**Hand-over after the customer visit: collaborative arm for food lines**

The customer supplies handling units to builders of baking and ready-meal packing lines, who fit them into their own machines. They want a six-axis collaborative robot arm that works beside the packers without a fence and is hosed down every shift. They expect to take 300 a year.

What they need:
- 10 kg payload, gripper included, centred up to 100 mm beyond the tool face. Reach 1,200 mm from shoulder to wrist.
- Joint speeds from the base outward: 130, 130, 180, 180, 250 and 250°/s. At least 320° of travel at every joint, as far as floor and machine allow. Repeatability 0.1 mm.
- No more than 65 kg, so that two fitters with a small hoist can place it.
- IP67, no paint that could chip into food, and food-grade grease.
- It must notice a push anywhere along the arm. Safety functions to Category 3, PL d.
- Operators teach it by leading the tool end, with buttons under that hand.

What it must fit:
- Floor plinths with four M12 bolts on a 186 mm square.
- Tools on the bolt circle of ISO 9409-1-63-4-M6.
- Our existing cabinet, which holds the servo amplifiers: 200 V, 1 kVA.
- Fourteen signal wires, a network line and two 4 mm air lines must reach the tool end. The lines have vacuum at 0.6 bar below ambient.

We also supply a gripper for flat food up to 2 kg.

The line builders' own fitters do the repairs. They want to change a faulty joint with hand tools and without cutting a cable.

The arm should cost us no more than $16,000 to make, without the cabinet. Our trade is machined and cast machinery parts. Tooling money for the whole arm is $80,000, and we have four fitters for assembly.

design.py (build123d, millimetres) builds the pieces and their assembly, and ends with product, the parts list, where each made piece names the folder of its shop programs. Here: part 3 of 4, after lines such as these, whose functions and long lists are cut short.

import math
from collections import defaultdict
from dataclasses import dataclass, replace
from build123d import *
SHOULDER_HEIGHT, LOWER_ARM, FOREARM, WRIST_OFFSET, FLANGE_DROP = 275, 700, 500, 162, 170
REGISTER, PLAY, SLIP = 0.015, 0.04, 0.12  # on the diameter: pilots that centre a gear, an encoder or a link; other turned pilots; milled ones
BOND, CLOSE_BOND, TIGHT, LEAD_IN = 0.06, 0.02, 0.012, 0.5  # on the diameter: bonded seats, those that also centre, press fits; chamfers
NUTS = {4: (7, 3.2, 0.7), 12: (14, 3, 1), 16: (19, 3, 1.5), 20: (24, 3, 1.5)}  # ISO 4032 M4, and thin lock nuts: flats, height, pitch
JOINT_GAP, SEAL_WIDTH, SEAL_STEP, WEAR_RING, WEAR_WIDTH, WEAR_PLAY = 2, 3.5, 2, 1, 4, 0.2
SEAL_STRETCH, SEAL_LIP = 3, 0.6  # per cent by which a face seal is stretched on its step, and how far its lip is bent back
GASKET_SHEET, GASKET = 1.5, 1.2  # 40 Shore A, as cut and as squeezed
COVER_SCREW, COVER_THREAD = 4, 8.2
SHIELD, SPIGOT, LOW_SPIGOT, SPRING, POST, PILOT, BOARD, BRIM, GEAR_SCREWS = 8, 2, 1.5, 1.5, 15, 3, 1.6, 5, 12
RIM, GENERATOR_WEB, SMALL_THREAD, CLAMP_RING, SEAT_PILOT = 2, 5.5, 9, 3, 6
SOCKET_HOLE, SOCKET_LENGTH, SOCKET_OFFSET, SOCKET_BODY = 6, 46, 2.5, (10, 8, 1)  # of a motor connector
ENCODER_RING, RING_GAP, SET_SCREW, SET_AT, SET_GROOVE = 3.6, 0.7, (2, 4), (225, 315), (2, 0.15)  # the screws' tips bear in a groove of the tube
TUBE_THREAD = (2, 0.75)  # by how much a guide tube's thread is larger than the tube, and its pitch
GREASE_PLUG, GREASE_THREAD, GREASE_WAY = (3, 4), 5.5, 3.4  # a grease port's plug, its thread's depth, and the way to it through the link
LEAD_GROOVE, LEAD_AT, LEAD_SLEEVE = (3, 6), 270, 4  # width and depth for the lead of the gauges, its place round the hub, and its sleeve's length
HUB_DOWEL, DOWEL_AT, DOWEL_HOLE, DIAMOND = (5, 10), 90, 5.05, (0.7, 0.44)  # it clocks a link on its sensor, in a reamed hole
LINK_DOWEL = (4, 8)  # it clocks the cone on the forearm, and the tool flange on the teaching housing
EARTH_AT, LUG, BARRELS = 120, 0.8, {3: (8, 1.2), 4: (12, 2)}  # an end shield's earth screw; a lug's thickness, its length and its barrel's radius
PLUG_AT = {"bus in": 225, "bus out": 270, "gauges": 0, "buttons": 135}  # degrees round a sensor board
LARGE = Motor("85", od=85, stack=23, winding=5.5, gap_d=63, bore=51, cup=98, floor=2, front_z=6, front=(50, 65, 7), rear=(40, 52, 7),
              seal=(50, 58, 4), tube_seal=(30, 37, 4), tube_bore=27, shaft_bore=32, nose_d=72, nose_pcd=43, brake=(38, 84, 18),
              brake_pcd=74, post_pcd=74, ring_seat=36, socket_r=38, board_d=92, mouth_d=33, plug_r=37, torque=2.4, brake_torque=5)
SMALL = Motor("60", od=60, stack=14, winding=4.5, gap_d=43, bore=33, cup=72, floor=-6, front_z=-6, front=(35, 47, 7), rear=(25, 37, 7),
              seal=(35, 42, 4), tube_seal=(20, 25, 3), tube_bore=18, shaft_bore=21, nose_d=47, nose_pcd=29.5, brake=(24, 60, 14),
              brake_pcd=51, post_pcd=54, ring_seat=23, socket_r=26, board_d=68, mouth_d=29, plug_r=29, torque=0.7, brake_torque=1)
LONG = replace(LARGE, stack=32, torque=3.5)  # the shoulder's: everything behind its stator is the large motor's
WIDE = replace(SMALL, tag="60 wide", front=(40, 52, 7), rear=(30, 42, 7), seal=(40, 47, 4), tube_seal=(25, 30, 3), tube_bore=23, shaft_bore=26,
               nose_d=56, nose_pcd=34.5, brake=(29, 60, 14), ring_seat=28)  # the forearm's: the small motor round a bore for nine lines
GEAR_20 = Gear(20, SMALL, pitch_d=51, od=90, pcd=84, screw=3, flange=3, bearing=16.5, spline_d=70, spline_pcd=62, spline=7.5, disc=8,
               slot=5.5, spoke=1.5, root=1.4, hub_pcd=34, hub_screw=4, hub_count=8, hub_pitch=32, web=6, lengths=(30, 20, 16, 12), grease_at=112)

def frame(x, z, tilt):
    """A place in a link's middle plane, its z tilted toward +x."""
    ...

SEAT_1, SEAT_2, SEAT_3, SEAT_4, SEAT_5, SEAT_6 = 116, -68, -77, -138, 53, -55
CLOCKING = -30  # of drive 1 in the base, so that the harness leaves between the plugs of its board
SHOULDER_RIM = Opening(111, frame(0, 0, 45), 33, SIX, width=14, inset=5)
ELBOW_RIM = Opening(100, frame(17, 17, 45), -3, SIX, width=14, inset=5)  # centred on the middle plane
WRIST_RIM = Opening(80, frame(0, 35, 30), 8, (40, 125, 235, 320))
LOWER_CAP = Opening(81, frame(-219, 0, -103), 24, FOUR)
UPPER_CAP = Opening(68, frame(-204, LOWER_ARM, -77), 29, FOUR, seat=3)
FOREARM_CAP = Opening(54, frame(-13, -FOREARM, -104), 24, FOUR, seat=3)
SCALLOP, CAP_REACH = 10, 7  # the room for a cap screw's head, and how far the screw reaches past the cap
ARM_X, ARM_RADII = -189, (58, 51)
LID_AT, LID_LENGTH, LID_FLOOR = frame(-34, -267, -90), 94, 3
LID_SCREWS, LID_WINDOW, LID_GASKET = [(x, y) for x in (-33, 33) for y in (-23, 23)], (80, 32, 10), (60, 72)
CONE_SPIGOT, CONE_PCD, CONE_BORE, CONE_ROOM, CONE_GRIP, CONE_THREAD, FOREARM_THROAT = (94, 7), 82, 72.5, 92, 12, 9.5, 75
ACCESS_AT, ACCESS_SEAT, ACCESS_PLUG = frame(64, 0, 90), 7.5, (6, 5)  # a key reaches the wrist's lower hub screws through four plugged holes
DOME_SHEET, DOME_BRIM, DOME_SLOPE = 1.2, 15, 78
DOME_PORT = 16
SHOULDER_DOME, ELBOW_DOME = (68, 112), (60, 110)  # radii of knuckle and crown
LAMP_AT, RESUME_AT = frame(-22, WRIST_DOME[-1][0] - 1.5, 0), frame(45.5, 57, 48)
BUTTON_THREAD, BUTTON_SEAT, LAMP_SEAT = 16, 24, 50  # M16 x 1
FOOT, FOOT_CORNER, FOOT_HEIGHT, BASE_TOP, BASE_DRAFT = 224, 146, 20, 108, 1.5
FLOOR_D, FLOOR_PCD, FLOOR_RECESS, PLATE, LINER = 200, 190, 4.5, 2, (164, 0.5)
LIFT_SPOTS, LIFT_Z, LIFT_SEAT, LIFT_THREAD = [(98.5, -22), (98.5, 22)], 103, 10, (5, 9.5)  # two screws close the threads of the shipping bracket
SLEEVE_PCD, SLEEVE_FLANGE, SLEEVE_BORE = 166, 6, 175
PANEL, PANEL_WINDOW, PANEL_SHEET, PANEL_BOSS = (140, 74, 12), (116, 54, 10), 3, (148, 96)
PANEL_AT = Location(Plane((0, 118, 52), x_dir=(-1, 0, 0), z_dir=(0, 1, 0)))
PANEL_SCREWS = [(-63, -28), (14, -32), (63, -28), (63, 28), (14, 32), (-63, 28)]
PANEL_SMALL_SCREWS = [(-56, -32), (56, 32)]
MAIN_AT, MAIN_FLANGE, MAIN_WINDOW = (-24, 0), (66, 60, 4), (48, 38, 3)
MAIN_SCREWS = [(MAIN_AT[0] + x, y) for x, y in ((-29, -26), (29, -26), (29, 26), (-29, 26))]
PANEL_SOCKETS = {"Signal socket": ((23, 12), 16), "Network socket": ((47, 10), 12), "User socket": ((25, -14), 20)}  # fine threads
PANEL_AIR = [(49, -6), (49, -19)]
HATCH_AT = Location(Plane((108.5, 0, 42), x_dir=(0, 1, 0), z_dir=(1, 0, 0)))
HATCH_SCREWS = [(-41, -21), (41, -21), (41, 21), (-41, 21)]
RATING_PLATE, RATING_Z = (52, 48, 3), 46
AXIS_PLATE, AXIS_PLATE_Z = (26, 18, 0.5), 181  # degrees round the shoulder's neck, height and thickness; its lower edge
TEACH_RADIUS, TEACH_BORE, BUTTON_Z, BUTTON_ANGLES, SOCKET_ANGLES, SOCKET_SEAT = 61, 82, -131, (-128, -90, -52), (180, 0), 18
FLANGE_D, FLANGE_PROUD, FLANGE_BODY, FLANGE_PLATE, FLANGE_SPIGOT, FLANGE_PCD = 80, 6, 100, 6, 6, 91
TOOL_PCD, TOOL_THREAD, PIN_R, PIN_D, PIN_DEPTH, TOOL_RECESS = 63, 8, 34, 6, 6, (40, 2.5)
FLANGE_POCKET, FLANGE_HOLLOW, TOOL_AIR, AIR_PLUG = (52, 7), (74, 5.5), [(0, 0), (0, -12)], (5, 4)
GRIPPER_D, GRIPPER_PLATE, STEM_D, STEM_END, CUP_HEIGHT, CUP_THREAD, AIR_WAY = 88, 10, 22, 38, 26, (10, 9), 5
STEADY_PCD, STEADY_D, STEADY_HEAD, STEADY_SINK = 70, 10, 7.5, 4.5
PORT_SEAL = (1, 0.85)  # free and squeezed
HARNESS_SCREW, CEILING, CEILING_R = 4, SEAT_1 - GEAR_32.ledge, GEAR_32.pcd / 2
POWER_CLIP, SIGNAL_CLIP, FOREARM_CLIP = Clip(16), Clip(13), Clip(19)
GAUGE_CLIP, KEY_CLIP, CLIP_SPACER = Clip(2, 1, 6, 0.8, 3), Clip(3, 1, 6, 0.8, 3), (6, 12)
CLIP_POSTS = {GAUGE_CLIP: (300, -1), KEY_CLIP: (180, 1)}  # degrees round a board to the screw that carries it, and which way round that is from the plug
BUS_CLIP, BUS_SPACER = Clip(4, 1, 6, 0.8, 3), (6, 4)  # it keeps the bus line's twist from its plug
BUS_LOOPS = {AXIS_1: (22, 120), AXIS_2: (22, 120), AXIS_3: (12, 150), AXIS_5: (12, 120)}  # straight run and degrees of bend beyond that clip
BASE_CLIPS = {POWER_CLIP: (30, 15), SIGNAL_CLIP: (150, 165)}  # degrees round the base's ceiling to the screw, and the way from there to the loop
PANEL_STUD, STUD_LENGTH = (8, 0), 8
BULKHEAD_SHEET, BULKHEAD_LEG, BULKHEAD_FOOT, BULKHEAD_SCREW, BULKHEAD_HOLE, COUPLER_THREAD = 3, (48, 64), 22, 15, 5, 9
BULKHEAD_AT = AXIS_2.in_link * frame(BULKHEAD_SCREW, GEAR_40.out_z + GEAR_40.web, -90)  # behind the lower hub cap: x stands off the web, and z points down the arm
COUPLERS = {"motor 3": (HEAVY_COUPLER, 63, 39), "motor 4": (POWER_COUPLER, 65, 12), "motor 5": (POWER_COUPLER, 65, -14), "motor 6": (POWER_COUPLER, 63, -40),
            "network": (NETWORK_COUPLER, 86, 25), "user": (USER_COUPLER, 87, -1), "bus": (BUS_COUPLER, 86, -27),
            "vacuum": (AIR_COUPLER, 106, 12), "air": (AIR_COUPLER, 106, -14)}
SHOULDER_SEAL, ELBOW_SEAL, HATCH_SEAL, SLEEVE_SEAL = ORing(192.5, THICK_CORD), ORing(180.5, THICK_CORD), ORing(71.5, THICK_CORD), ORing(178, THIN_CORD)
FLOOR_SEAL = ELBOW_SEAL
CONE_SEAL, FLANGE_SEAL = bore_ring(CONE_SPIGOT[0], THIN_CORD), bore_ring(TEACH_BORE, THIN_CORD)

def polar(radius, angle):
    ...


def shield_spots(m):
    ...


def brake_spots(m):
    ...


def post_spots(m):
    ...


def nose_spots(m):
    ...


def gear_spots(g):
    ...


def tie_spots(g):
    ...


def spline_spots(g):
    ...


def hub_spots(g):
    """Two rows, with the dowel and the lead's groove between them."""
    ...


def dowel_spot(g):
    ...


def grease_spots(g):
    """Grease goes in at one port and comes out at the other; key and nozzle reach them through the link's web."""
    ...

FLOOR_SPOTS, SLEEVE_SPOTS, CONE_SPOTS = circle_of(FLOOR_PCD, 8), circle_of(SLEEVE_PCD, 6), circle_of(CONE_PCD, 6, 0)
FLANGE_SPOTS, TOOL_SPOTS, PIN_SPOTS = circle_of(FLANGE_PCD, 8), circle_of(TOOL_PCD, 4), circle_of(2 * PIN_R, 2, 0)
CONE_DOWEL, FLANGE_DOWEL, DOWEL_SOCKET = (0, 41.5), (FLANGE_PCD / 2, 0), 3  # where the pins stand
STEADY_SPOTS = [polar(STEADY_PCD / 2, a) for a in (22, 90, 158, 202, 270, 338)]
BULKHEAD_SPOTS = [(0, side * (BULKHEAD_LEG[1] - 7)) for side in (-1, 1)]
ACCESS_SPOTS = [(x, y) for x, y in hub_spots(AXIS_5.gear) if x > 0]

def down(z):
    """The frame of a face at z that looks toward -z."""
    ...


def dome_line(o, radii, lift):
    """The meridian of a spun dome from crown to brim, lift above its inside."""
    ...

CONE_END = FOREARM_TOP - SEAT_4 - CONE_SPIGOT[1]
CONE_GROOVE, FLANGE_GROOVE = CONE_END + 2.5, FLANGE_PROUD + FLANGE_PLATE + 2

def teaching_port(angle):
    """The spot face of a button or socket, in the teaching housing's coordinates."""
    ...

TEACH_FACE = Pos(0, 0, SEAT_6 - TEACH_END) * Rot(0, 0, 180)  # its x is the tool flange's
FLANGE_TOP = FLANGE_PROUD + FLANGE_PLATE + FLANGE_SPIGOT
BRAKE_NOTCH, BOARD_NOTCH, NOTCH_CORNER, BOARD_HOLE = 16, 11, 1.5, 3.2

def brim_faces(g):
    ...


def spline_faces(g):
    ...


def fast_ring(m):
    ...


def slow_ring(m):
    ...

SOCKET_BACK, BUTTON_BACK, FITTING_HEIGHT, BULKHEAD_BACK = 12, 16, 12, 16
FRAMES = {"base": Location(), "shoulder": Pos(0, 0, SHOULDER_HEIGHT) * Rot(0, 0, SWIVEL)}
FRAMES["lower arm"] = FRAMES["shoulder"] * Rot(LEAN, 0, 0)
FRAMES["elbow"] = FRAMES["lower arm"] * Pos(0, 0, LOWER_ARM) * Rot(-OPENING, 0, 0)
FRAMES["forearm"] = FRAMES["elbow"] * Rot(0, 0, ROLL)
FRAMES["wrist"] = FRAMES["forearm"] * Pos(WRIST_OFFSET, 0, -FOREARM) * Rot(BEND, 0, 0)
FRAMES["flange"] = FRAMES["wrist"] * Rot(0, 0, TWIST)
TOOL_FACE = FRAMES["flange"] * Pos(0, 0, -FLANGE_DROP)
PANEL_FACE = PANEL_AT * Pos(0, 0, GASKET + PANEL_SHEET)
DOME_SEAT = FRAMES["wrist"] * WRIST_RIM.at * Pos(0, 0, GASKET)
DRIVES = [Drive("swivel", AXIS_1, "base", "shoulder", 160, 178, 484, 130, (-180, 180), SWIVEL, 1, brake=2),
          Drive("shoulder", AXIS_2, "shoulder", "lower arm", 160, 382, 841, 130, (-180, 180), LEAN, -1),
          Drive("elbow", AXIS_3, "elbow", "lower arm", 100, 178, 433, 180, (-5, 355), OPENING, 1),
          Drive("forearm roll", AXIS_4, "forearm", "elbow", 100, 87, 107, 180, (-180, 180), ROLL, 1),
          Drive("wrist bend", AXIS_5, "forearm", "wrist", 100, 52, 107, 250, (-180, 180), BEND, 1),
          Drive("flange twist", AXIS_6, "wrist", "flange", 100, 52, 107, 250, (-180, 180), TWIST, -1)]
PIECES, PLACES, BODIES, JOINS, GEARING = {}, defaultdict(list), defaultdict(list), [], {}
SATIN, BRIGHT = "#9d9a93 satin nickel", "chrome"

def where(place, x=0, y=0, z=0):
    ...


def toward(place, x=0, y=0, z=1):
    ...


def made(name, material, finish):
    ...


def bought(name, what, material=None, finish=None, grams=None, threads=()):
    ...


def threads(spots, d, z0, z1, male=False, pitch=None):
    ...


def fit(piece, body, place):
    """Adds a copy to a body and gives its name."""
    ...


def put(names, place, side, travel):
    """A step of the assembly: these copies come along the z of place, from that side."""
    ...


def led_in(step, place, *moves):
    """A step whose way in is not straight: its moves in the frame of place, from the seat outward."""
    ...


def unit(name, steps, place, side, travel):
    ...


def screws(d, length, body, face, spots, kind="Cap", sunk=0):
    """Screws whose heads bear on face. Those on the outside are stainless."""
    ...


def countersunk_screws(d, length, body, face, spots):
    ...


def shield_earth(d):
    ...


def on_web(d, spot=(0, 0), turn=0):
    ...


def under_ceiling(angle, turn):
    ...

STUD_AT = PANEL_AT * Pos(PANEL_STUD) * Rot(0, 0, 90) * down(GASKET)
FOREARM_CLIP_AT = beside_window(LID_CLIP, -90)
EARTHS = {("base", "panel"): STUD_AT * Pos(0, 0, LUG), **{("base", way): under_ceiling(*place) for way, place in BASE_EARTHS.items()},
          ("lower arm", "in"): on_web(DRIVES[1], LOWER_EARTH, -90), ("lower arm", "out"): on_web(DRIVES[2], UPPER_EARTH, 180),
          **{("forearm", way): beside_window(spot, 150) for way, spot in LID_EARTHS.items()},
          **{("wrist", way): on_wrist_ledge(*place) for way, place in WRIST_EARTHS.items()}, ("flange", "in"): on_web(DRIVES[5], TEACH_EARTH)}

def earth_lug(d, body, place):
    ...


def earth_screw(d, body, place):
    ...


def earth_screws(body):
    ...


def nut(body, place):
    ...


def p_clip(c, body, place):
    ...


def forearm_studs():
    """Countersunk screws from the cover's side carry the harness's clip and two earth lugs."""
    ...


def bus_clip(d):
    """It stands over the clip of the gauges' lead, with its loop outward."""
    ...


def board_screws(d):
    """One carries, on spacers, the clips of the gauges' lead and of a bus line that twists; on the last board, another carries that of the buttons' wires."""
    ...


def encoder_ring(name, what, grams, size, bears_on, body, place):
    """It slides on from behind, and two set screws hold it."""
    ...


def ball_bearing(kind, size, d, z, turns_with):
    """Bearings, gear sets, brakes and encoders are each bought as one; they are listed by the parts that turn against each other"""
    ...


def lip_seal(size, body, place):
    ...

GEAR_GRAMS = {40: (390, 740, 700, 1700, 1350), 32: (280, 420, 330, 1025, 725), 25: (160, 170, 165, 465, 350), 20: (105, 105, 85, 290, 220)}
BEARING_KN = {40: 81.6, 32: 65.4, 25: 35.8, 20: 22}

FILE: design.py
MOTOR_GRAMS = {LONG: (620, 260, 430, 60), LARGE: (460, 190, 430, 60), WIDE: (165, 55, 165, 25), SMALL: (165, 55, 165, 25)}


def build_drive(d):
    """The steps that build one drive on the bench, and screw it into its housing."""
    g, m, at, out, fixed, rotor = d.joint.gear, d.motor, d.at, d.out, d.housing, d.rotor
    gear = f"strain wave reducer, high-torque hat component set {g.size}, {d.ratio} to 1, {d.rated} N m, H1 grease"
    bearing = f"bolted crossed roller bearing {g.pitch_d + 4} x {g.od} x {g.bearing}, sealed, static {BEARING_KN[g.size]} kN"
    motor = f"frameless torque motor {m.od} x {m.stack}, bore {m.bore}, {m.torque} N m, 200 V winding"
    brake = f"spring-applied hollow brake {d.brake or m.brake_torque} N m, 24 V, bore {m.brake[0]}, {m.brake[1]} x {m.brake[2]}"
    brake_tag = m.tag + " light" * (d.brake > 0)
    encoder = f"dual absolute magnetic ring encoder {m.brake[1]}, bore {m.tube}, two separate channels, 20 bit, batteryless multi-turn, 3.3 V"
    grams, motor_grams, tag = GEAR_GRAMS[g.size], MOTOR_GRAMS[m], f"{g.size} i{d.ratio}"
    common = LARGE if m is LONG else m
    back = Pos(0, 0, common.stack - m.stack)

    carrier = fit(made(f"Stator carrier {g.size}", "aluminium 6061-T6", "aluminium"), fixed, at)
    seal = lip_seal(m.seal, fixed, at * Pos(0, 0, m.seal_z))
    front, rear = ball_bearing("Input", m.front, d, m.front_z, rotor), ball_bearing("Input", m.rear, d, m.rear_z, rotor)
    stator = fit(bought(f"Motor stator {m.od}x{m.stack}", motor, "laminated silicon steel, copper", "copper", motor_grams[0]), fixed, at)
    magnets = fit(bought(f"Motor rotor {m.od}x{m.stack}", motor, "steel ring with neodymium magnets", "nickel", motor_grams[1]), rotor, at)
    shaft = fit(made(f"Rotor shaft {g.size}", "alloy steel 42CrMo4", "bright steel"), rotor, at)
    clip = fit(bought(f"Retaining ring {m.rear[0]}", f"flat wire snap ring for a {m.rear[0]} mm shaft", "spring steel", "blackened steel", 1.5), rotor, at * Pos(0, 0, m.rear_z))
    PIECES[f"Retaining ring {m.rear[0]}"]["flexible"] = True
    shield = fit(made(f"End shield {m.tag}", "aluminium 6061-T6", "aluminium"), fixed, at * back)
    spring = fit(bought(f"Wave spring {m.front[1]}", f"wave spring washer for a {m.front[1]} mm bearing, free height 3, 80 N", "spring steel", "blackened steel", 1),
                 fixed, at * Pos(0, 0, m.spring_z))
    socket = fit(bought("Motor connector", "keyed and latched socket and plug with cable clamp, 2 x 3 poles, 3 mm pitch, 600 V, 13 A", "PA6", "black plastic", 6),
                 fixed, at * Pos(0, m.socket_r, m.brake_z))
    lid = common.reader_z
    coil = fit(bought(f"Brake body {brake_tag}", brake, "mild steel S235", "zinc steel", motor_grams[2], threads(post_spots(m), 3, lid, lid + SMALL_THREAD + 0.5)), fixed, at * back)
    disc = fit(bought(f"Brake disc {brake_tag}", brake, "steel hub, disc with linings", "blackened steel", motor_grams[3]), rotor, at * back)
    reader = fit(bought(f"Encoder reader {m.tag}", encoder, "aluminium case, glass-epoxy board", "black anodised aluminium", m.brake[1] / 2), fixed, at * back)
    tail = ball_bearing("Tail", m.tail, d, m.tail_z, d.link)
    mouth = fit(made(f"Cable mouth {m.tube_bore}", "acetal (POM)", "white plastic"), fixed, at * back)
    board = fit(made(f"Sensor board {m.board_d}", "FR4", "green"), fixed, at * down(m.board_z))
    hat = fit(bought(f"Flexspline {tag}", gear, "alloy steel", "bright steel", grams[0]), fixed, at)
    spline = fit(bought(f"Circular spline {tag}", gear, "ductile iron", "grey steel", grams[1]), d.link, out)
    generator = fit(bought(f"Wave generator {tag}", gear, "bearing steel", "bright steel", grams[2]), rotor, at)
    tube_seal = lip_seal(m.tube_seal, rotor, at * Pos(0, 0, g.nose_z + g.nose_ring.width + 0.2))
    outer = fit(bought(f"Output bearing {g.size} outer ring", bearing, "bearing steel", "ground steel", grams[3],
                       threads(tie_spots(g), 3, g.flange + BRIM, g.lengths[3] + 1.5)), fixed, at)
    inner = fit(bought(f"Output bearing {g.size} inner ring", bearing, "bearing steel", "ground steel", grams[4],
                       threads(spline_spots(g), g.screw, g.spline_z, g.spline_z - 2 * g.screw - 1)), d.link, out)
    sensor = fit(made(f"Torque sensor {g.size}", "alloy steel 42CrMo4", "nickel"), d.link, out)
    gauges = fit(bought(f"Strain gauges {g.size}", f"strain gauge foil {2 * g.slot_r:.0f}, two separate full bridges of 1000 ohm", "polyimide", "orange plastic", 1), d.link, out)
    potting = fit(bought(f"Sensor potting {g.size}", "soft polyurethane potting resin, 30 Shore A", "polyurethane rubber", "black rubber", round(g.slot_r * g.slot / 60)), d.link, out)
    tube = fit(made(f"Guide tube {g.size}", "stainless steel 420", "ground steel"), d.link, out)
    dowel = fit(bought("Hub dowel", "diamond locating pin {} x {}, hardened, shank m6".format(*HUB_DOWEL), "bearing steel", "ground steel", 1.4),
                d.link, out * Pos(*dowel_spot(g), g.out_z - PIN_DEPTH + LEAD_IN))

    JOINS.extend([a, b, "press"] for a, b in ((seal, carrier), (rear[1], shaft), (disc, shaft), (tube_seal, generator), (dowel, sensor)))
    JOINS.extend([[socket, shield, "snap"], [clip, shaft, "snap"]])
    JOINS.extend([a, b, "glue"] for a, b in ((front[1], shaft), (stator, carrier), (magnets, shaft), (gauges, sensor), (potting, sensor)))
    for name, male in ((f"Torque sensor {g.size}", False), (f"Guide tube {g.size}", True)):
        PIECES[name]["threads"] = threads([(0, 0)], m.tube + TUBE_THREAD[0], g.spoke_z, g.relief_z, male, TUBE_THREAD[1])
    GEARING[d.name] = {"by": [stator, magnets], "between": [generator, spline]}
    sensing = [{"put": [sensor]}, put(dowel, at, 1, 10), o_ring(g.tube_ring, d.link, out * down(g.relief_z + g.tube_ring.width / 2), "NBR"),
               put(tube, at, -1, 20), put(gauges, at, 1, 20), {"put": [potting], "in_place": "poured"}]  # the tube is screwed home with thread lock
    steps = [{"put": [carrier]}, put(seal, at, -1, 75), put(spring, at, -1, 70), put(front, at, -1, 70), put(stator, at, -1, 50),
             *unit(f"{d.name} shaft", [{"put": [shaft]}, put(magnets, at, -1, 75)], at, -1, 110),
             *unit(f"{d.name} shield", [{"put": [shield]}, put(socket, at, -1, 20)], at, -1, 45),
             screws(3, 16, fixed, at * down(m.brake_z), shield_spots(m)), put(rear, at, -1, 35), put(clip, at, -1, 30), *earth_screw(3, fixed, shield_earth(d)),
             put([coil, disc], at, -1, 50), screws(3, 16, fixed, at * down(m.brake_z - 10), brake_spots(m)),
             *encoder_ring(f"Motor encoder ring {m.tag}", encoder, m.ring_seat, fast_ring(common), m.ring_seat - REGISTER, rotor, at * back),
             *unit(f"{d.name} flexspline", [{"put": [hat]}, *(face_o_ring(g.brim_ring, fixed, at * face, "NBR") for face in brim_faces(g))], at, 1, 60),
             put([outer, inner], at, 1, 60), countersunk_screws(3, g.lengths[3], fixed, at * down(0), tie_spots(g)),
             o_ring(g.nose_ring, rotor, at * Pos(0, 0, g.nose_z + g.nose_ring.width / 2 + 0.1), "NBR"),
             *unit(f"{d.name} generator", [{"put": [generator]}, put(tube_seal, at, 1, 15)], at, 1, 30),
             screws(3, 10, rotor, at * Pos(0, 0, g.nose_z + GENERATOR_WEB), nose_spots(m)),
             *unit(f"{d.name} spline", [{"put": [spline]}, *(face_o_ring(g.spline_ring, d.link, out * face, "NBR") for face in spline_faces(g))], at, 1, 25),
             *unit(f"{d.name} sensor", sensing, at, 1, 165), screws(g.screw, g.lengths[1], d.link, out * Pos(0, 0, g.disc_z), spline_spots(g)),
             sunk_plugs(GREASE_PLUG, d.link, [out * Pos(*spot, g.out_z - LEAD_IN) for spot in grease_spots(g)]),
             *encoder_ring(f"Output encoder ring {m.tag}", encoder, m.tube / 2, slow_ring(common), m.tube - 2 * SET_GROOVE[1], d.link, out * back),
             *unit(f"{d.name} reader", [{"put": [reader]}, put(tail, at, -1, 10)], at, -1, 40), put(mouth, at, -1, 10), put(board, at, -1, 20), *board_screws(d)]
    return [*unit(f"{d.name} drive", steps, at, 1, 150), screws(g.screw, g.lengths[0], fixed, at * Pos(0, 0, g.ring_z), gear_spots(g))]


def face_seal(d, housing):
    j = d.joint
    name = bought(f"Face seal {2 * j.radius}", f"V-lip face seal for a {2 * (j.radius - SEAL_WIDTH):.0f} mm seat, cut {SEAL_STRETCH} % under, food-grade FKM", "rubber FKM", "black rubber", 8)
    JOINS.append([seal := fit(name, d.housing, d.at * Pos(0, 0, j.depth)), housing, "press"])  # it holds by its own stretch
    return put(seal, d.at, 1, 70)

def dress_link(number, link):
    """A link's wear ring and harness bush."""
    d = DRIVES[number - 1]
    j, g, lines = d.joint, d.joint.gear, len(BUNDLES[number])
    wear = fit(made(f"Wear ring {2 * j.radius}", "stainless steel 316", "stainless steel"), d.link, d.out * Pos(0, 0, j.mouth))
    bush = fit(bought(f"Harness bush {g.way}x{lines}", f"split cable grommet for a {g.way} mm hole, {lines} lines", "rubber NBR", "black rubber", round(g.way ** 2 * g.web / 1200)),
               d.link, d.out * Pos(0, 0, g.out_z + g.web))
    JOINS.extend([[wear, link, "glue"], [bush, link, "press"]])
    return put(wear, d.at, -1, 10), put(bush, d.at, 1, 20)


def fasten_hub(d):
    g, web = d.joint.gear, on_web(d)
    return [put(fit(made(f"Clamp ring {g.size}", "steel C45", "zinc steel"), d.link, web), web, 1, 10),
            screws(g.hub_screw, g.lengths[2], d.link, web * Pos(0, 0, CLAMP_RING), hub_spots(g))]


def coupler_bracket():
    """The harness parts here: the plugs of the lines from the base stand free in the opening of the lower hub."""
    body, at = "lower arm", FRAMES["lower arm"] * BULKHEAD_AT
    steps = [{"put": [fit(made("Coupler bracket", "aluminium 5052-H32", "aluminium"), body, at)]}]
    for c, x, y in COUPLERS.values():
        flats, height, pitch = NUTS[c.thread]
        bought(c.name, c.what, "nickel-plated brass", "nickel", c.grams, threads([(0, 0)], c.thread, 0, COUPLER_THREAD, True, pitch))
        lock = bought(f"Lock nut M{c.thread}", f"thin lock nut M{c.thread}x{pitch}", "nickel-plated brass", "nickel", round(flats ** 2 / 130, 1), threads([(0, 0)], c.thread, 0, height, False, pitch))
        steps += [put(fit(c.name, body, at * Pos(x, y)), at, -1, c.plug + 2), put(fit(lock, body, at * Pos(x, y, BULKHEAD_SHEET)), at, 1, c.plug)]
    return [{"group": "couplers", "steps": steps}, led_in({"put": ["@couplers"]}, at, (2, 0, 0), (0, 0, 12), (130, 0, 0)),
            screws(HARNESS_SCREW, 12, body, on_web(DRIVES[1]) * Pos(0, 0, BULKHEAD_SHEET), BULKHEAD_SPOTS)]


def link_dowel(body, link, place):
    pin = fit(bought("Link dowel", "diamond locating pin {} x {}, hardened stainless, shank m6, head g6".format(*LINK_DOWEL), "stainless steel 420", "ground steel", 0.7),
              body, place * Pos(0, 0, LEAD_IN - PIN_DEPTH))
    JOINS.append([pin, link, "press"])
    return put(pin, place, 1, 15)


def gasket(name, body, face):
    return put(fit(made(f"{name} gasket", "silicone", "light grey rubber"), body, face), face, 1, 80)


def cover(name, material, finish, body, face, spots, thickness, length, kind="Button"):
    return [put(fit(made(name, material, finish), body, face), face, 1, 80), screws(COVER_SCREW, length, body, face * Pos(0, 0, thickness), spots, kind)]


def close(name, material, finish, body, face, *fastening):
    """A stiff cover on a flat gasket."""
    return [gasket(name, body, face), *cover(name, material, finish, body, face * Pos(0, 0, GASKET), *fastening)]


def sheet_cover(name, finish, seal, body, face, *fastening):
    """A thin cover is drawn down metal to metal, over an O-ring."""
    return [face_o_ring(seal, body, face), *cover(name, "stainless steel 304", finish, body, face, *fastening)]


def cap(name, body, o, finish=SATIN):
    return close(name, "aluminium A356", finish, body, FRAMES[body] * o.at, o.spots, o.seat, o.seat + CAP_REACH, "Stainless")


def screwed_in(name, what, material, finish, grams, thread, body, places):
    d, pitch, length = thread
    bought(name, what, material, finish, grams, threads([(0, 0)], d, 0, -length, True, pitch))
    return [put(fit(name, body, place), place, 1, 20) for place in places]


def round_socket(name, thread, body, place):
    what = {"Signal socket": "12 pins", "Network socket": "X-coded, 8 pins", "User socket": "20 pins", "Tool network socket": "short, X-coded, 8 pins", "Tool socket": "short, 17 pins"}[name]
    return screwed_in(name, f"circular connector M{thread}, {what}, IP67, 30 V, 2 A, feed-through with a clamped plug behind", "stainless steel 316", "stainless steel", thread, (thread, 1, SOCKET_BACK), body, [place])


def push_buttons(body, places):
    return screwed_in("Push button", "panel push button 16 mm, momentary, IP67, 3 A, plug-in leads", "stainless steel 316", "stainless steel", 14, (BUTTON_THREAD, 1, 10), body, places)


def port_plugs(body, places):
    return screwed_in("Port plug", "sealed blanking plug M5", "stainless steel 316", "stainless steel", 1.5, (5, 0.8, 4), body, places)


def sunk_plugs(size, body, places):
    name = bought("Sunk plug M{}x{}, thread seal".format(*size), "headless socket blanking plug M{} x {}, precoated with sealant".format(*size), "stainless steel 316", "stainless steel",
                  round(size[0] ** 2 * size[1] / 200, 1), threads([(0, 0)], size[0], 0, -size[1], True))
    return put([fit(name, body, place) for place in places], places[0], 1, 10)


def o_ring(seal, body, place, rubber="EPDM"):
    """EPDM keeps water out, and NBR keeps grease in."""
    name = bought(seal.name, f"{seal.name} x {seal.cord}, {rubber}, 50 Shore A", f"rubber {rubber}", "black rubber", round(seal.mean * seal.cord ** 2 / 350, 1))
    return put(fit(name, body, place), place, 1, 8)


def face_o_ring(seal, body, face, rubber="EPDM"):
    return o_ring(seal, body, face * Pos(0, 0, seal.cord / 2 - seal.depth), rubber)


def build_robot():
    """Every copy, in the order of assembly: from the base outward, then the covers, and the gripper last."""
    d1, d2, d3, d4, d5, d6 = DRIVES
    base, shoulder, arm, elbow, forearm, wrist = (fit(made(name, "aluminium A356", SATIN), body, FRAMES[body]) for name, body in zip(
        ("Base", "Shoulder housing", "Lower arm", "Elbow housing", "Forearm", "Wrist housing"), FRAMES))
    sleeve = fit(made("Neck sleeve", "aluminium 6061-T6", BRIGHT), "base", Pos(0, 0, SEAT_1))
    cone = fit(made("Forearm cone", "aluminium 6061-T6", SATIN), "forearm", d4.at)
    teaching = fit(made("Teaching housing", "aluminium 6061-T6", SATIN), "flange", d6.out)
    rings, bushes = zip(*(dress_link(number, link) for number, link in enumerate((shoulder, arm, arm, elbow, wrist, teaching), 1)))

    lower = [{"put": [arm]}, rings[1], rings[2], *earth_screws("lower arm")]
    order = [{"put": [base]}, *earth_screws("base")]
    for c, place in BASE_CLIPS.items():
        order += [led_in(p_clip(c, "base", under_ceiling(*place)), under_ceiling(*place), (0, 0, 10), (-20, 0, 0), (0, 0, 110)),
                  screws(c.screw, 12, "base", under_ceiling(*place) * Pos(0, 0, c.tabs), [(0, 0)])]
    order += [*unit("sleeve", [{"put": [sleeve]}, face_o_ring(SLEEVE_SEAL, "base", down(BASE_TOP))], d1.at, 1, 40),
              screws(4, 12, "base", Pos(0, 0, BASE_TOP + SLEEVE_FLANGE), SLEEVE_SPOTS), screws(LIFT_THREAD[0], 8, "base", Pos(0, 0, LIFT_Z), LIFT_SPOTS, "Stainless"),
              *build_drive(d1), face_seal(d1, sleeve),
              *unit("shoulder link", [{"put": [shoulder]}, rings[0]], d1.at, 1, 40), *fasten_hub(d1), bushes[0], *build_drive(d2), face_seal(d2, shoulder),
              *unit("lower arm link", lower, d2.at, 1, 60), *fasten_hub(d2), bushes[1], *coupler_bracket()]
    fore = [{"put": [forearm]}, *forearm_studs(), link_dowel("forearm", forearm, d4.at * Pos(*CONE_DOWEL, CONE_END)),
            *unit("cone", [{"put": [cone]}, o_ring(CONE_SEAL, "forearm", d4.at * down(CONE_GROOVE + CONE_SEAL.width / 2))], d4.at, 1, 20),
            screws(4, 20, "forearm", d4.at * Pos(0, 0, CONE_END + CONE_GRIP), CONE_SPOTS, sunk=60),
            *build_drive(d4), face_seal(d4, cone), *build_drive(d5), face_seal(d5, forearm)]
    upper = [{"put": [elbow]}, rings[3], *unit("forearm link", fore, d4.at, -1, 40), *fasten_hub(d4), bushes[3], *build_drive(d3), face_seal(d3, elbow)]
    hand = [{"put": [teaching]}, rings[5], *earth_screws("flange"), link_dowel("flange", teaching, d6.out * TEACH_FACE * Pos(FLANGE_DOWEL) * Rot(0, 0, 90))]
    order += [*unit("upper arm", upper, d3.at, -1, 50), *fasten_hub(d3), bushes[2],
              *unit("wrist link", [{"put": [wrist]}, rings[4], *earth_screws("wrist")], d5.at, 1, 50), *fasten_hub(d5), bushes[4],
              sunk_plugs(ACCESS_PLUG, "wrist", [FRAMES["wrist"] * ACCESS_AT * Pos(spot) for spot in ACCESS_SPOTS]), *build_drive(d6), face_seal(d6, wrist),
              *unit("teaching link", hand, d6.at, 1, 40), *fasten_hub(d6), bushes[5],
              *push_buttons("flange", [d6.out * teaching_port(a) for a in BUTTON_ANGLES]),
              *round_socket("Tool socket", 12, "flange", d6.out * teaching_port(SOCKET_ANGLES[0])),
              *round_socket("Tool network socket", 12, "flange", d6.out * teaching_port(SOCKET_ANGLES[1]))]

    flange = [{"put": [fit(made("Tool flange", "stainless steel 304", "stainless steel"), "flange", TOOL_FACE)]},
              o_ring(FLANGE_SEAL, "flange", TOOL_FACE * Pos(0, 0, FLANGE_GROOVE + FLANGE_SEAL.width / 2)),
              *screwed_in("Air fitting", "push-in pneumatic fitting M5, 4 mm tube, miniature, 10 bar", "stainless steel 316", "nickel", 3, (5, 0.8, 4), "flange",
                          [TOOL_FACE * Pos(x, y, FLANGE_TOP - FLANGE_POCKET[1]) for x, y in TOOL_AIR]),
              sunk_plugs(AIR_PLUG, "flange", [TOOL_FACE * Pos(TOOL_AIR[1]) * down(TOOL_RECESS[1] + 0.2)])]  # under the recess's floor
    order += [*unit("tool flange", flange, TOOL_FACE, -1, 20), screws(4, 12, "flange", TOOL_FACE * down(FLANGE_PROUD), FLANGE_SPOTS, "Stainless")]

    panel = fit(made("Connector panel", "stainless steel 304", "stainless steel"), "base", PANEL_AT * Pos(0, 0, GASKET))
    stud = fit(bought("Earth stud", f"weld stud M{HARNESS_SCREW} x {STUD_LENGTH}, ISO 13918 PT", "stainless steel 304", "stainless steel", 0.9,
                      threads([(0, 0)], HARNESS_SCREW, LUG, STUD_LENGTH, True)), "base", STUD_AT)
    JOINS.append([stud, panel, "weld"])
    studded = [{"put": [panel]}, put(stud, STUD_AT, 1, 10), earth_lug(HARNESS_SCREW, "base", EARTHS["base", "panel"]), nut("base", STUD_AT * Pos(0, 0, 2 * LUG))]
    order += [gasket("Connector panel", "base", PANEL_AT), *unit("panel", studded, PANEL_AT, 1, 80), screws(COVER_SCREW, 10, "base", PANEL_FACE, PANEL_SCREWS, "Button")]
    main = bought("Main connector", "rectangular heavy-duty connector, 42 poles, 250 V, 16 A, IP67, with cable clamp", "aluminium, PBT", "grey plastic", 140)
    washer = bought("Sealing washer", "bonded sealing washer M3, stainless with EPDM lip", "stainless steel 316", "stainless steel", 0.2)
    order += [screws(3, 10, "base", PANEL_FACE, PANEL_SMALL_SCREWS, "Button"), gasket("Main connector", "base", PANEL_FACE * Pos(MAIN_AT)),
              put(fit(main, "base", PANEL_FACE * Pos(*MAIN_AT, GASKET)), PANEL_AT, 1, 20),
              put([fit(washer, "base", PANEL_FACE * Pos(*spot, GASKET + 3)) for spot in MAIN_SCREWS], PANEL_AT, 1, 30),
              screws(3, 8, "base", PANEL_FACE * Pos(0, 0, GASKET + 4), MAIN_SCREWS, "Stainless")]
    for name, (spot, thread) in PANEL_SOCKETS.items():
        order += round_socket(name, thread, "base", PANEL_FACE * Pos(spot))
    order += screwed_in("Air bulkhead", "bulkhead union M8x1, precoated with sealant, M5 port to 4 mm tube, 10 bar", "stainless steel 316", "nickel", 6, (8, 1, 8), "base", [PANEL_FACE * Pos(s) for s in PANEL_AIR])
    PIECES["Air bulkhead"]["threads"] += threads([(0, 0)], 5, 3, -3)
    order += port_plugs("base", [PANEL_FACE * Pos(*spot, 3) for spot in PANEL_AIR[1:]])  # the first port takes the vacuum hose
    order += sheet_cover("Side hatch", "stainless steel", HATCH_SEAL, "base", HATCH_AT, HATCH_SCREWS, PANEL_SHEET, 10)
    floor = fit(made("Floor plate", "stainless steel 304", "stainless steel"), "base", down(FLOOR_RECESS))
    JOINS.append([liner := fit(made("Floor liner", "PET", "white plastic"), "base", Pos(0, 0, FLOOR_RECESS)), floor, "glue"])
    order += [face_o_ring(FLOOR_SEAL, "base", down(FLOOR_RECESS)), *unit("floor", [{"put": [floor]}, put(liner, Location(), 1, 10)], down(0), 1, 80),
              screws(COVER_SCREW, 8, "base", down(FLOOR_RECESS - PLATE), FLOOR_SPOTS, "Button")]
    front = Pos(0, -FOOT / 2) * Rot(90 - BASE_DRAFT, 0, 0) * Pos(0, RATING_Z)
    JOINS.append([plate := fit(made("Rating plate", "aluminium 5052-H32", "aluminium"), "base", front), base, "glue"])
    neck = FRAMES["shoulder"] * Pos(0, 0, AXIS_PLATE_Z - SHOULDER_HEIGHT)
    JOINS.append([tag := fit(made("Axis plate", "aluminium 5052-H32", "aluminium"), "shoulder", neck * Rot(0, 0, -AXIS_PLATE[0] / 2)), shoulder, "glue"])
    order += [put(plate, front, 1, 10), put(tag, neck * Rot(0, 90, 0), 1, 30), *cap("Lower hub cap", "lower arm", LOWER_CAP), *cap("Upper hub cap", "lower arm", UPPER_CAP),
              *cap("Forearm cap", "forearm", FOREARM_CAP), *cap("Wrist dome", "wrist", WRIST_RIM, BRIGHT), *push_buttons("wrist", [DOME_SEAT * RESUME_AT]),
              *screwed_in("Status lamp", "dome indicator lamp M16, LED, 12 V, 20 mA, green, IP67", "PC", "#0c8a4a plastic", 12, (BUTTON_THREAD, 1, 10), "wrist", [DOME_SEAT * LAMP_AT])]
    for name, body, o, seal in (("Shoulder dome", "shoulder", SHOULDER_RIM, SHOULDER_SEAL), ("Elbow dome", "elbow", ELBOW_RIM, ELBOW_SEAL)):
        order += sheet_cover(name, BRIGHT, seal, body, FRAMES[body] * o.at, o.spots, DOME_SHEET, 8)
    crown = FRAMES["elbow"] * ELBOW_RIM.at * Pos(0, 0, (dome_line(ELBOW_RIM, ELBOW_DOME, DOME_SHEET) @ 0).Y)
    blank = fit(bought("Dome plug", f"sealing blanking plug for a {DOME_PORT} mm hole, silicone", "silicone", "light grey rubber", 2), "elbow", crown)
    JOINS.append([blank, "Elbow dome-1", "snap"])
    order += [put(blank, crown, 1, 10), *close("Forearm cover", "aluminium A356", SATIN, "forearm", FRAMES["forearm"] * LID_AT, LID_SCREWS, LID_FLOOR, 10)]

    body = fit(made("Gripper body", "stainless steel 304", BRIGHT), "flange", TOOL_FACE)
    pin = fit(bought("Dowel pin", "ISO2338 6x10", "stainless steel 316", "stainless steel"), "flange", TOOL_FACE * Pos(*PIN_SPOTS[0], LEAD_IN - PIN_DEPTH))
    seal = fit(bought("Port seal", "flat sealing ring 5 x 13 x 1, silicone", "silicone", "light grey rubber", 0.2), "flange", TOOL_FACE * Pos(0, 0, TOOL_RECESS[1] - PORT_SEAL[1]))
    cup = fit(bought("Suction cup", "bellows suction cup 50 mm, 1.5 folds, silicone, M10x1 male, 65 N", "silicone", "light grey rubber", 17,
                     threads([(0, 0)], CUP_THREAD[0], 0, 7, True, 1)), "flange", TOOL_FACE * Pos(0, 0, -STEM_END))
    posts = [fit(made("Steady post", "stainless steel 304", BRIGHT), "flange", TOOL_FACE * Pos(x, y, -GRIPPER_PLATE)) for x, y in STEADY_SPOTS]
    JOINS.append([pin, body, "press"])
    gripper = [{"put": [body]}, put(pin, TOOL_FACE, 1, 15), put(posts, TOOL_FACE, -1, 10), screws(4, 12, "flange", TOOL_FACE * Pos(0, 0, -STEADY_SINK), STEADY_SPOTS, "Stainless"),
               put(cup, TOOL_FACE, -1, 35), put(seal, TOOL_FACE, 1, 10)]
    order += [*unit("gripper", gripper, TOOL_FACE, -1, 15), screws(6, 16, "flange", TOOL_FACE * down(-GRIPPER_PLATE), TOOL_SPOTS, "Stainless")]
    return order


# ---------------------------------------------------------------- the harness
# The lines are of fine-stranded ETFE cores, laid loose in a screen and sleeve so that they twist: 4 x 0.75 + 2 x 0.25 mm2 for the large motors, 6 x 0.25 for the small.
# The earth wire has 1.5 mm2; the bus line is of a high-torsion grade; "keys" are the six wires of the teaching buttons.
LINES = {"user": (6.5, "grey rubber"), "network": (6.5, "green rubber"), "vacuum": (4, "blue plastic"), "air": (4, "blue plastic"), "bus": (4, "violet rubber"),
         "earth": (3, "green yellow rubber"), "keys": (3, "red rubber"), **{f"motor {k}": (7 if k < 4 else 5, "orange rubber") for k in range(1, 7)}}
CLIPPED = 7  # stations of the forearm's fold, as far as its clip
PLUG_HEIGHT, PLUG_PITCH, LEAD_BEND, BASE_BEND, RISER_BEND = 7, 1.25, 6.5, 29, 27
BUS_BENDS = (13, 14)  # where the bus line lies still, and where it twists


def bundle(radius, angles):
    """Where each line lies in a round bundle: at its angle round the rim, or in the middle."""
    return {line: (0, 0) if angle is None else polar(radius - LINES[line][0] / 2, angle) for line, angle in angles.items()}


def mixed(first, second, share):
    """A bundle on its way from one order to another."""
    return {line: tuple(a + (b - a) * share for a, b in zip(spot, second[line])) for line, spot in first.items() if line in second}


ARM_BUNDLE = bundle(10.5, {"user": None, "motor 3": 76, "motor 4": 28, "motor 5": 351, "motor 6": 314, "earth": 287, "bus": 250, "air": 218, "vacuum": 186, "network": 140})
BUNDLES = {1: bundle(11.5, {"user": None, "motor 2": 110, "motor 3": 57, "motor 4": 15, "motor 5": 342, "motor 6": 309, "earth": 285, "bus": 252, "air": 225,
                            "vacuum": 198, "network": 161}),
           2: ARM_BUNDLE, 3: ARM_BUNDLE,
           4: bundle(9.8, {"user": None, "motor 4": 68, "motor 5": 20, "motor 6": 332, "earth": 288, "bus": 252, "air": 215, "vacuum": 178, "network": 125}),
           5: bundle(8, {"motor 6": 44, "user": 336, "earth": 289, "bus": 249, "air": 210, "vacuum": 171, "network": 113}),
           6: bundle(8, {"vacuum": 78, "earth": 42, "user": 350, "air": 292, "keys": 215, "network": 138})}
BEHIND_5 = bundle(8.5, {"motor 6": 35, "user": 315, "earth": 275, "bus": 250, "air": 213, "vacuum": 175, "network": 120})  # the user line leaves the middle
BRANCHES = {POWER_CLIP: (bundle(8.2, {"motor 2": 175, "motor 3": 78, "motor 4": 7, "motor 5": 314, "motor 6": 261, "earth": 224}), -30),  # in the clip, and its twist
            SIGNAL_CLIP: (bundle(6.8, {"user": 0, "network": 140, "vacuum": 220, "air": 280}), -165)}
FLAT = {line: (0, y) for line, y in {"network": 19, "motor 6": 3, "vacuum": 3, "user": -3, "air": -9, "bus": -14, "earth": -19}.items()}
KEY_WIRES = [polar(1, angle) for angle in (90, 30, 150, 330, 210, 270)]


def station(body, x, z, heading, order):
    """A place on the bundle's middle, in a link's middle plane, and the order of the lines there."""
    return body, FRAMES[body] * frame(x, z, 90 - heading), order


def bend(at, radius, angle, side=0):
    """Where a bundle that runs along the z of at gets to, if it bends toward that side."""
    return at * Rot(0, 0, side) * Pos(radius, 0) * Rot(0, angle, 0) * Pos(-radius, 0) * Rot(0, 0, -side)


def moved(at, to, heading):
    """The same, if it goes to a place and takes a heading there without twisting."""
    before, heading = Plane(at), Vector(heading).normalized()
    across = before.x_dir - (before.z_dir + heading) * before.x_dir.dot(heading) / (1 + before.z_dir.dot(heading))
    return Location(Plane(to, across, heading))


def branch(c):
    """Under drive 1 power and signals part. Each hangs in a loop clear of the floor, and rises beside the drive to its clip; from the drive outward."""
    (order, twist), side, loop = BRANCHES[c], (1 if c is POWER_CLIP else -1), under_ceiling(*BASE_CLIPS[c]) * c.loop
    mouth, way = DRIVES[0].at * Pos(0, 0, LARGE.tail_z + 2), Vector(toward(loop, z=side))
    x, y, z = loop.position + way * (c.width / 2 + 1 + RISER_BEND)
    floor = bend(mouth, BASE_BEND, -90, 90 - 90 * side - CLOCKING)
    foot = moved(floor, (x, y, mouth.position.Z), (0, 0, -1))
    clip = moved(foot, loop.position, way)
    places = [(mouth, 0), (floor, 0), (Pos(x - 2 * side * BASE_BEND, y / 2) * floor, 0), (foot, 0.3), (Pos(0, 0, z - RISER_BEND - mouth.position.Z) * foot, 0.6),
              (clip * Pos(0, 0, c.width / 2 + 1), 1), (clip * Pos(0, 0, -c.width / 2 - 1), 1)]
    return [("base", place * Rot(0, 0, twist * share), mixed(BUNDLES[1], order, share)) for place, share in places]


def forearm_fold():
    """The service loop that takes up the roll: down the forearm, back up through the clip, and down again, where it takes up the wrist's bend."""
    x, y, z = (FRAMES["forearm"].inverse() * FOREARM_CLIP_AT * FOREARM_CLIP.loop).position
    legs = [(0, 0, -211, -1, 0), (6, 5, -256, -1, 0), (19, 19, -385, -1, 0), (-25, 7, -385, 1, 30), (-21, 6, -340, 1, 0), (x, y, z - 8, 1, -30), (x, y, z + 8, 1, -30),
            (9, -31, z + 8, -1, -78), (9, -27, -325, -1, -45), (16, -10, -410, -1, -35)]  # x, y, z, up or down, and the bundle's turn
    return [("forearm", FRAMES["forearm"] * Pos(*at) * Rot(0, 0, turn) * Rot(0, 90 - 90 * way, 0), BUNDLES[4]) for *at, way, turn in legs]


# The bundle from each drive to the next.
ROUTE = {1: [station("shoulder", 0, -91, 90, BUNDLES[1]), station("shoulder", 0, -82, 90, BUNDLES[1]), station("shoulder", 28, -57, 0, BUNDLES[2]),
             station("shoulder", 42, -57, 0, BUNDLES[2]), station("shoulder", 39, 0, 180, BUNDLES[2])],
         2: [station("shoulder", 24, 0, 180, BUNDLES[2]), station("lower arm", -150, 0, 180, BUNDLES[2]), station("lower arm", -163, 0, 180, BUNDLES[2]),
             station("lower arm", -192, -38, -90, BUNDLES[2])],
         "arm": [station("lower arm", ARM_X, 260, 90, BUNDLES[3]), station("lower arm", ARM_X, LOWER_ARM - 34, 90, BUNDLES[3]),
                 station("lower arm", ARM_X + 34, LOWER_ARM, 0, BUNDLES[3]), station("lower arm", -145, LOWER_ARM, 0, BUNDLES[3]), station("elbow", 3, 0, 0, BUNDLES[3])],
         3: [station("elbow", 24, 0, 0, BUNDLES[3]), station("elbow", 52, -26, -90, BUNDLES[4]), station("elbow", 25, -53, 180, BUNDLES[4]),
             station("elbow", 0, -79, -90, BUNDLES[4]), station("elbow", 0, -83, -90, BUNDLES[4])],
         4: [*forearm_fold(), station("forearm", -11, -447, -150, BUNDLES[4]), station("forearm", -31, -460, -135, BEHIND_5),
             station("forearm", -38, -478, -90, BUNDLES[5])],
         5: [station("forearm", -15, -FOREARM, 0, BUNDLES[5]), station("wrist", -61, 0, 0, BUNDLES[5]), station("wrist", -39, 23, 90, mixed(BUNDLES[5], FLAT, 0.5)),
             station("wrist", -50, 64, 90, mixed(BUNDLES[6], FLAT, 0.8)), station("wrist", -27, 88, 0, mixed(BUNDLES[6], FLAT, 1.2)), station("wrist", 0, 64, -90, BUNDLES[6])],
         6: [station("wrist", 0, 18, -90, BUNDLES[6]), station("flange", 0, -103, -90, BUNDLES[6]), station("flange", 0, -109, -90, BUNDLES[6])]}


def point(body, place, at, heading):
    return [body, where(place, *at), toward(place, *Vector(heading).normalized())]


def in_link(body, at, heading):
    return point(body, FRAMES[body], at, heading)


def in_drive(d, spot, z, way):
    return point(d.housing, d.at, (*spot, z), (0, 0, way))


def along(line, stations):
    return [point(body, place, (*order[line], 0), (0, 0, 1)) for body, place, order in stations if line in order]


def backward(points):
    return [[body, at, [-v for v in heading]] for body, at, heading in reversed(points)]


def eased(points, most=25):
    """Within a link, two arcs make each bend of more than 25 degrees, and arcs of more than 65 are halved."""
    through = points[:1]
    for (body, a, u), (other, b, v) in zip(points, points[1:]):
        a, b, u, v = map(Vector, (a, b, u, v))
        chord = b - a
        if body == other and chord.get_angle(u) + chord.get_angle(v) > most:
            reach = chord.dot(chord) / (chord.dot(u + v) + math.sqrt(chord.dot(u + v) ** 2 + (u - v).dot(u - v) * chord.dot(chord)))
            through.append(point(body, Location(), (a + b + (u - v) * reach) / 2, chord - (u + v) * reach))
        through.append([other, list(b), list(v)])
    return through if most > 25 else eased(through, 65)


def turned_back(points, onward):
    """Two runs that face opposite ways, joined by a half turn beyond the farther of their ends."""
    (body, a, way), (_, b, back) = points[-1], onward[0]
    rise = (Vector(b) - Vector(a)).dot(Vector(way))
    level = [body, list(Vector(a) + Vector(way) * rise), way] if rise > 0 else [body, list(Vector(b) + Vector(back) * rise), back]
    return [*points, *[level] * (abs(rise) > 1), *onward]


def plug(d, name, pole=0):
    """A line's last points, into a plug on a board."""
    m = d.motor
    return [point(d.housing, d.at * Rot(0, 0, PLUG_AT[name]), (m.plug_r, pole * PLUG_PITCH, m.board_z - BOARD - height), (0, 0, 1)) for height in (PLUG_HEIGHT, 0)]


def motor_plug(d, side=0):
    """Where a line enters the hood: at its end, or from one side."""
    y, z = d.motor.socket_r + SOCKET_OFFSET, d.motor.brake_z - SOCKET_LENGTH
    return point(d.housing, d.at, (side * SOCKET_BODY[0] / 2, y, z + 4), (-side, 0, 0)) if side else in_drive(d, (0, y), z, 1)


def from_panel(spot, back=SOCKET_BACK):
    return point("base", PANEL_FACE, (*spot, -back), (0, 0, -1))


def from_main(x, y):
    return from_panel((MAIN_AT[0] + x, MAIN_AT[1] + y))


def into_lug(body, way):
    return point(body, EARTHS[body, way], (BARRELS[HARNESS_SCREW][0], 0, BARRELS[HARNESS_SCREW][1]), (-1, 0, 0))


def through_base(line):
    return along(line, [*reversed(branch(POWER_CLIP)), *reversed(branch(SIGNAL_CLIP))])


def to_coupler(line):
    """Through drive 2, down from its bush, and up into the plug."""
    (c, x, y), at, points = COUPLERS[line], FRAMES["lower arm"] * BULKHEAD_AT, along(line, ROUTE[2])
    end = point("lower arm", at, (x, y, c.plug), (0, 0, -1))
    lowest = point("lower arm", at, (x / 2 + 8, y / 2, 67 + x / 6), (1, 0, 0))
    return turned_back(points, [end]) if "motor" in line else [*points, lowest, end]


def from_coupler(line):
    """From the socket up the lower arm, and through drive 3."""
    (c, x, y), at = COUPLERS[line], FRAMES["lower arm"] * BULKHEAD_AT
    return [point("lower arm", at, (x, y, -c.socket), (0, 0, -1)), point("lower arm", at, (0.6 * x + 3, 0.7 * y, -75), (-0.4, -y / 200, -1)), *along(line, ROUTE["arm"])]


def motor_lines():
    d1, d2, d3, d4, d5, d6 = DRIVES
    pins = {2: (-14, -7), 3: (0, -7), 4: (14, 7), 5: (0, 7), 6: (-14, 7)}
    low = {k: [from_main(*pin), *through_base(f"motor {k}"), *along(f"motor {k}", ROUTE[1])] for k, pin in pins.items()}
    m3, m4, m5, m6 = (from_coupler(f"motor {k}") + along(f"motor {k}", ROUTE[3]) for k in range(3, 7))
    runs = [[from_main(14, -7), motor_plug(d1, -1)],
            [*low[2], in_link("shoulder", (16, 22, -53), (1, 1, 1)), motor_plug(d2, -1)],
            [*m3, in_link("elbow", (57, 35, 3), (0.4, 1, 0.8)), in_link("elbow", (41, 42, 40), (-1, -0.2, 0.2)), motor_plug(d3, 1)],
            [*m4, *along("motor 4", ROUTE[4][:CLIPPED]), motor_plug(d4)],
            [*m5, *along("motor 5", ROUTE[4]), in_link("forearm", (-29, 16, -469), (0, 0.4, -1)), motor_plug(d5, -1)],
            turned_back(m6 + along("motor 6", ROUTE[4] + ROUTE[5]), [motor_plug(d6)])]
    return [*((f"motor {k}", points) for k, points in enumerate(runs, 1)), *((f"motor {k}", low[k] + to_coupler(f"motor {k}")) for k in range(3, 7))]


def bus_loop(d):
    """From the plug round the screw into the clip, and on in a slack bend toward the cable mouth."""
    loop, (run, angle) = bus_clip(d) * BUS_CLIP.loop * Rot(0, 0, 180), BUS_LOOPS[d.joint]
    before, beyond = loop * Pos(0, 0, -BUS_CLIP.width / 2), loop * Pos(0, 0, run)
    places = [bend(before, BUS_BENDS[0], -150), before, beyond, bend(beyond, BUS_BENDS[1], angle)]
    return [*backward(plug(d, "bus out")), *(point(d.housing, place, (0, 0, 0), (0, 0, 1)) for place in places)]


def bus_lines():
    """A board's two plugs are wired alike; on the elbow's, the line that comes in is the one that twists, so they change places."""
    ins, outs = [plug(d, "bus in") for d in DRIVES], [bus_loop(d) if d.joint in BUS_LOOPS else backward(plug(d, "bus out")) for d in DRIVES]
    ins[2], outs[2] = backward(outs[2]), backward(ins[2])
    b1, b3, b4, b5 = (along("bus", ROUTE[k]) for k in (1, 3, 4, 5))
    runs = [[from_panel(PANEL_SOCKETS["Signal socket"][0]), in_link("base", (-38, 45, 58), (-0.6, -1, 0)), *turned_back([in_link("base", (-53, -28, 30), (0, 0, -1))], ins[0])],
            [*outs[0], in_drive(DRIVES[0], BUNDLES[1]["bus"], LARGE.tail_z, 1), *turned_back(b1[:3], ins[1])],
            outs[1] + to_coupler("bus"), from_coupler("bus") + along("bus", [station("elbow", 6.5, 0, 0, BUNDLES[3])]) + ins[2],
            [*outs[2], in_link("elbow", (42, -17, -41), (0, 0.6, -1)), *b3[2:], *b4[:CLIPPED], in_link("forearm", (-21, -9, -249), (0.6, -0.5, 1)), *ins[3]],
            [*outs[3], in_link("forearm", (-6, -33, -258), (0, 0, -1)), *b4[CLIPPED + 1:-2], in_link("forearm", (-38, -16, -466), (-0.2, -0.2, -1)), *ins[4]],
            [*outs[4], *turned_back(b5, ins[5])]]
    return [("bus", points) for points in runs]


def earth_lines():
    """From link to link, each end on a screw of its own; the lower arm's casting carries it past the couplers."""
    e1, e2, arm, e3, e4, e5, e6 = (along("earth", stations) for stations in ROUTE.values())
    out = {body: backward([into_lug(body, way)]) for body, way in EARTHS if way == "out"}
    runs = [[*backward([into_lug("base", "panel")]), in_link("base", (-8, 106, 74), (0, -1, 0)), into_lug("base", "to panel")],
            [from_main(20, 14), into_lug("base", "in")],
            [*out["base"], in_link("base", (70, 61, 92), (1, -0.6, -0.4)), *through_base("earth"), *e1, *e2[:3], point("lower arm", on_web(DRIVES[1]), (0, -26, 16), (-0.2, -1, 0)), into_lug("lower arm", "in")],
            [*turned_back(out["lower arm"], [in_link("lower arm", (-180, -14, LOWER_ARM - 60), (0, 0, 1)), *arm[1:]]), *e3, *e4[:CLIPPED], into_lug("forearm", "in")],
            [*out["forearm"], in_link("forearm", (-19, -27, -335), (0.4, -0.4, -1)), *e4[CLIPPED + 2:], *turned_back(e5[:3], [in_link("wrist", (-26, -47, -28), (0, 0, -1))]), into_lug("wrist", "in")],
            [*out["wrist"], in_link("wrist", (-26, 47, -28), (0, 0, 1)), *turned_back([in_link("wrist", (-26, 47, 45), (0, 0, 1))], e6),
             point("flange", on_web(DRIVES[5]), (16, 15, 12), (1, 1, 0)), into_lug("flange", "in")]]
    return [("earth", points) for points in runs]


def tool_lines():
    ends = {line: (from_panel(PANEL_SOCKETS[name][0]), [point("flange", DRIVES[-1].out * teaching_port(angle), (0, 0, -back), (0, 0, 1)) for back in (SOCKET_BACK + 20, SOCKET_BACK)])
            for line, name, angle in zip(("user", "network"), ("User socket", "Network socket"), SOCKET_ANGLES)}
    for line, inlet, outlet in zip(("vacuum", "air"), PANEL_AIR, TOOL_AIR):
        ends[line] = from_panel(inlet, BULKHEAD_BACK), [point("flange", TOOL_FACE, (*outlet, FLANGE_TOP - FLANGE_POCKET[1] + FITTING_HEIGHT), (0, 0, -1))]
    return [(line, points) for line, (start, end) in ends.items() for points in (
        [start, *through_base(line), *along(line, ROUTE[1]), *to_coupler(line)], from_coupler(line) + along(line, ROUTE[3] + ROUTE[4] + ROUTE[5] + ROUTE[6]) + end)]

def earth_lead(d):
    """From the motor connector's earth pole to a screw of its own in the end shield."""
    (length, barrel), pole = BARRELS[3], (-SOCKET_BODY[0] / 2, d.motor.socket_r + SOCKET_OFFSET + 3)
    return [point(d.housing, shield_earth(d), (length, 0, barrel), (1, 0, 0)), point(d.housing, d.at, (*pole, d.motor.brake_z - 2.5), (1, 0, -0.8))]


def stator_leads(d):
    """The three phases, from the winding along the end shield's channel into the connector's stem."""
    m = d.motor
    return [[point(d.housing, d.at * Rot(0, 0, -30), (0, m.socket_r + k * 1.2, m.stack_z - m.stack - m.winding), (-1, 0, -0.3)),
             point(d.housing, d.at, (4, m.socket_r + k * 1.2, m.cup_z + 2), (-1, 0, 0)), in_drive(d, (0, m.socket_r + k * 1.2), m.cup_z - 2, -1),
             in_drive(d, (0, m.socket_r + k * 1.2), m.brake_z, -1)] for k in (-1, 0, 1)]


def lead_loop(d, c, start, end):
    """From a plug through the clip, round a slack half loop over the board, and down into the cable mouth."""
    m, (angle, side) = d.motor, CLIP_POSTS[c]
    turn = Rot(0, 0, angle - 60 * side)
    at, (x, y) = d.at * turn * Pos(0, 0, m.board_z - BOARD - CLIP_SPACER[1] - c.height), polar(m.post_pcd / 2, 60 * side)
    start, end = ((turn.inverse() * Pos(spot)).position for spot in (start, end))
    corners = [start + (0, 0, 1), start, *(Vector(x + way * (c.width / 2 + 1 + LEAD_BEND), y + side * c.reach) for way in (1, -1)), end, end + (0, 0, 1)]
    places = [Location(Plane(start, (1, 0, 0), (0, 0, -1)))]
    for a, b, onward in zip(corners, corners[1:], corners[2:]):
        u, v = (b - a).normalized(), (onward - b).normalized()
        run = LEAD_BEND * math.tan(math.radians(u.get_angle(v) / 2))
        places += [moved(places[-1], b - u * run, u), moved(places[-1], b + v * run, v)]
    return [at * place for place in places[1:]]


def gauge_lead(d):
    """Two screened quads, from the board through the guide tube to the sleeve in the sensor's groove."""
    g, m = d.joint.gear, d.motor
    r, z, groove = m.tube_bore / 2 - 1.3, g.out_z - 1.2, d.out * Rot(0, 0, LEAD_AT)
    loop = [point(d.housing, place, (0, 0, 0), (0, 0, 1)) for place in lead_loop(d, GAUGE_CLIP, polar(m.plug_r, PLUG_AT["gauges"]), polar(r, LEAD_AT))]
    return [*backward(plug(d, "gauges"))[:1], *loop, point(d.link, groove, (r, 0, z - LEAD_BEND), (0, 0, 1)),
            *(point(d.link, groove, (x, 0, z), (1, 0, 0)) for x in (r + LEAD_BEND, g.hub / 2 - LEAD_SLEEVE))]


def single_cores(side):
    """One of the two wires of each brake, of the lamp and of each button; each has a cavity of its own in the plug."""
    leads = [[point(d.housing, d.at, (x, d.motor.socket_r + 1, d.motor.brake_z - 10 + side), (-1, 0, 0)) for x in (BRAKE_NOTCH / 2, SOCKET_BODY[0] / 2)] for d in DRIVES]
    d, terminal, middle = DRIVES[-1], ((0, 3 * side, -BUTTON_BACK), (0, 0, 1)), BUNDLES[6]["keys"]
    pins = [backward(plug(d, "buttons", 2 * pair - 4 - side / 2)) for pair in range(5)]
    leads += [[*pin, point("wrist", DOME_SEAT * place, *terminal)] for pin, place in zip(pins, (LAMP_AT, RESUME_AT))]
    loop = lead_loop(d, KEY_CLIP, polar(SMALL.plug_r, PLUG_AT["buttons"] + 8), middle)[2:]
    bush = d.out * Pos(*middle, GEAR_20.out_z) * Location((0, 0, 0), (d.at.inverse() * loop[-1]).orientation)
    beyond = moved(bush, where(d.out, middle[0], middle[1] - 9, GEAR_20.out_z + 27), toward(d.out, 0, -1, 0))
    places = [*((d.housing, place) for place in loop), *((d.link, place) for place in (bush, bush * Pos(0, 0, 18), beyond))]
    for pin, angle, wire in zip(pins[2:], BUTTON_ANGLES, KEY_WIRES[side < 0::2]):
        leads.append([*pin, *(point(body, place, (*wire, 0), (0, 0, 1)) for body, place in places), point("flange", d.out * teaching_port(angle), *terminal)])
    return leads


def harness():
    runs = [(*LINES[line], points) for line, points in (*motor_lines(), *earth_lines(), *bus_lines(), *tool_lines())]
    runs += [(GAUGE_CLIP.d, "white rubber", gauge_lead(d)) for d in DRIVES]
    runs += [(1.5, LINES["earth"][1], earth_lead(d)) for d in DRIVES]
    runs += [(1.2, "brown rubber", points) for d in DRIVES for points in stator_leads(d)]
    runs += [(1, finish, points) for side, finish in ((1, "red rubber"), (-1, "black rubber")) for points in single_cores(side)]
    return [{"d": d, "finish": finish, "through": eased(points)} for d, finish, points in runs]
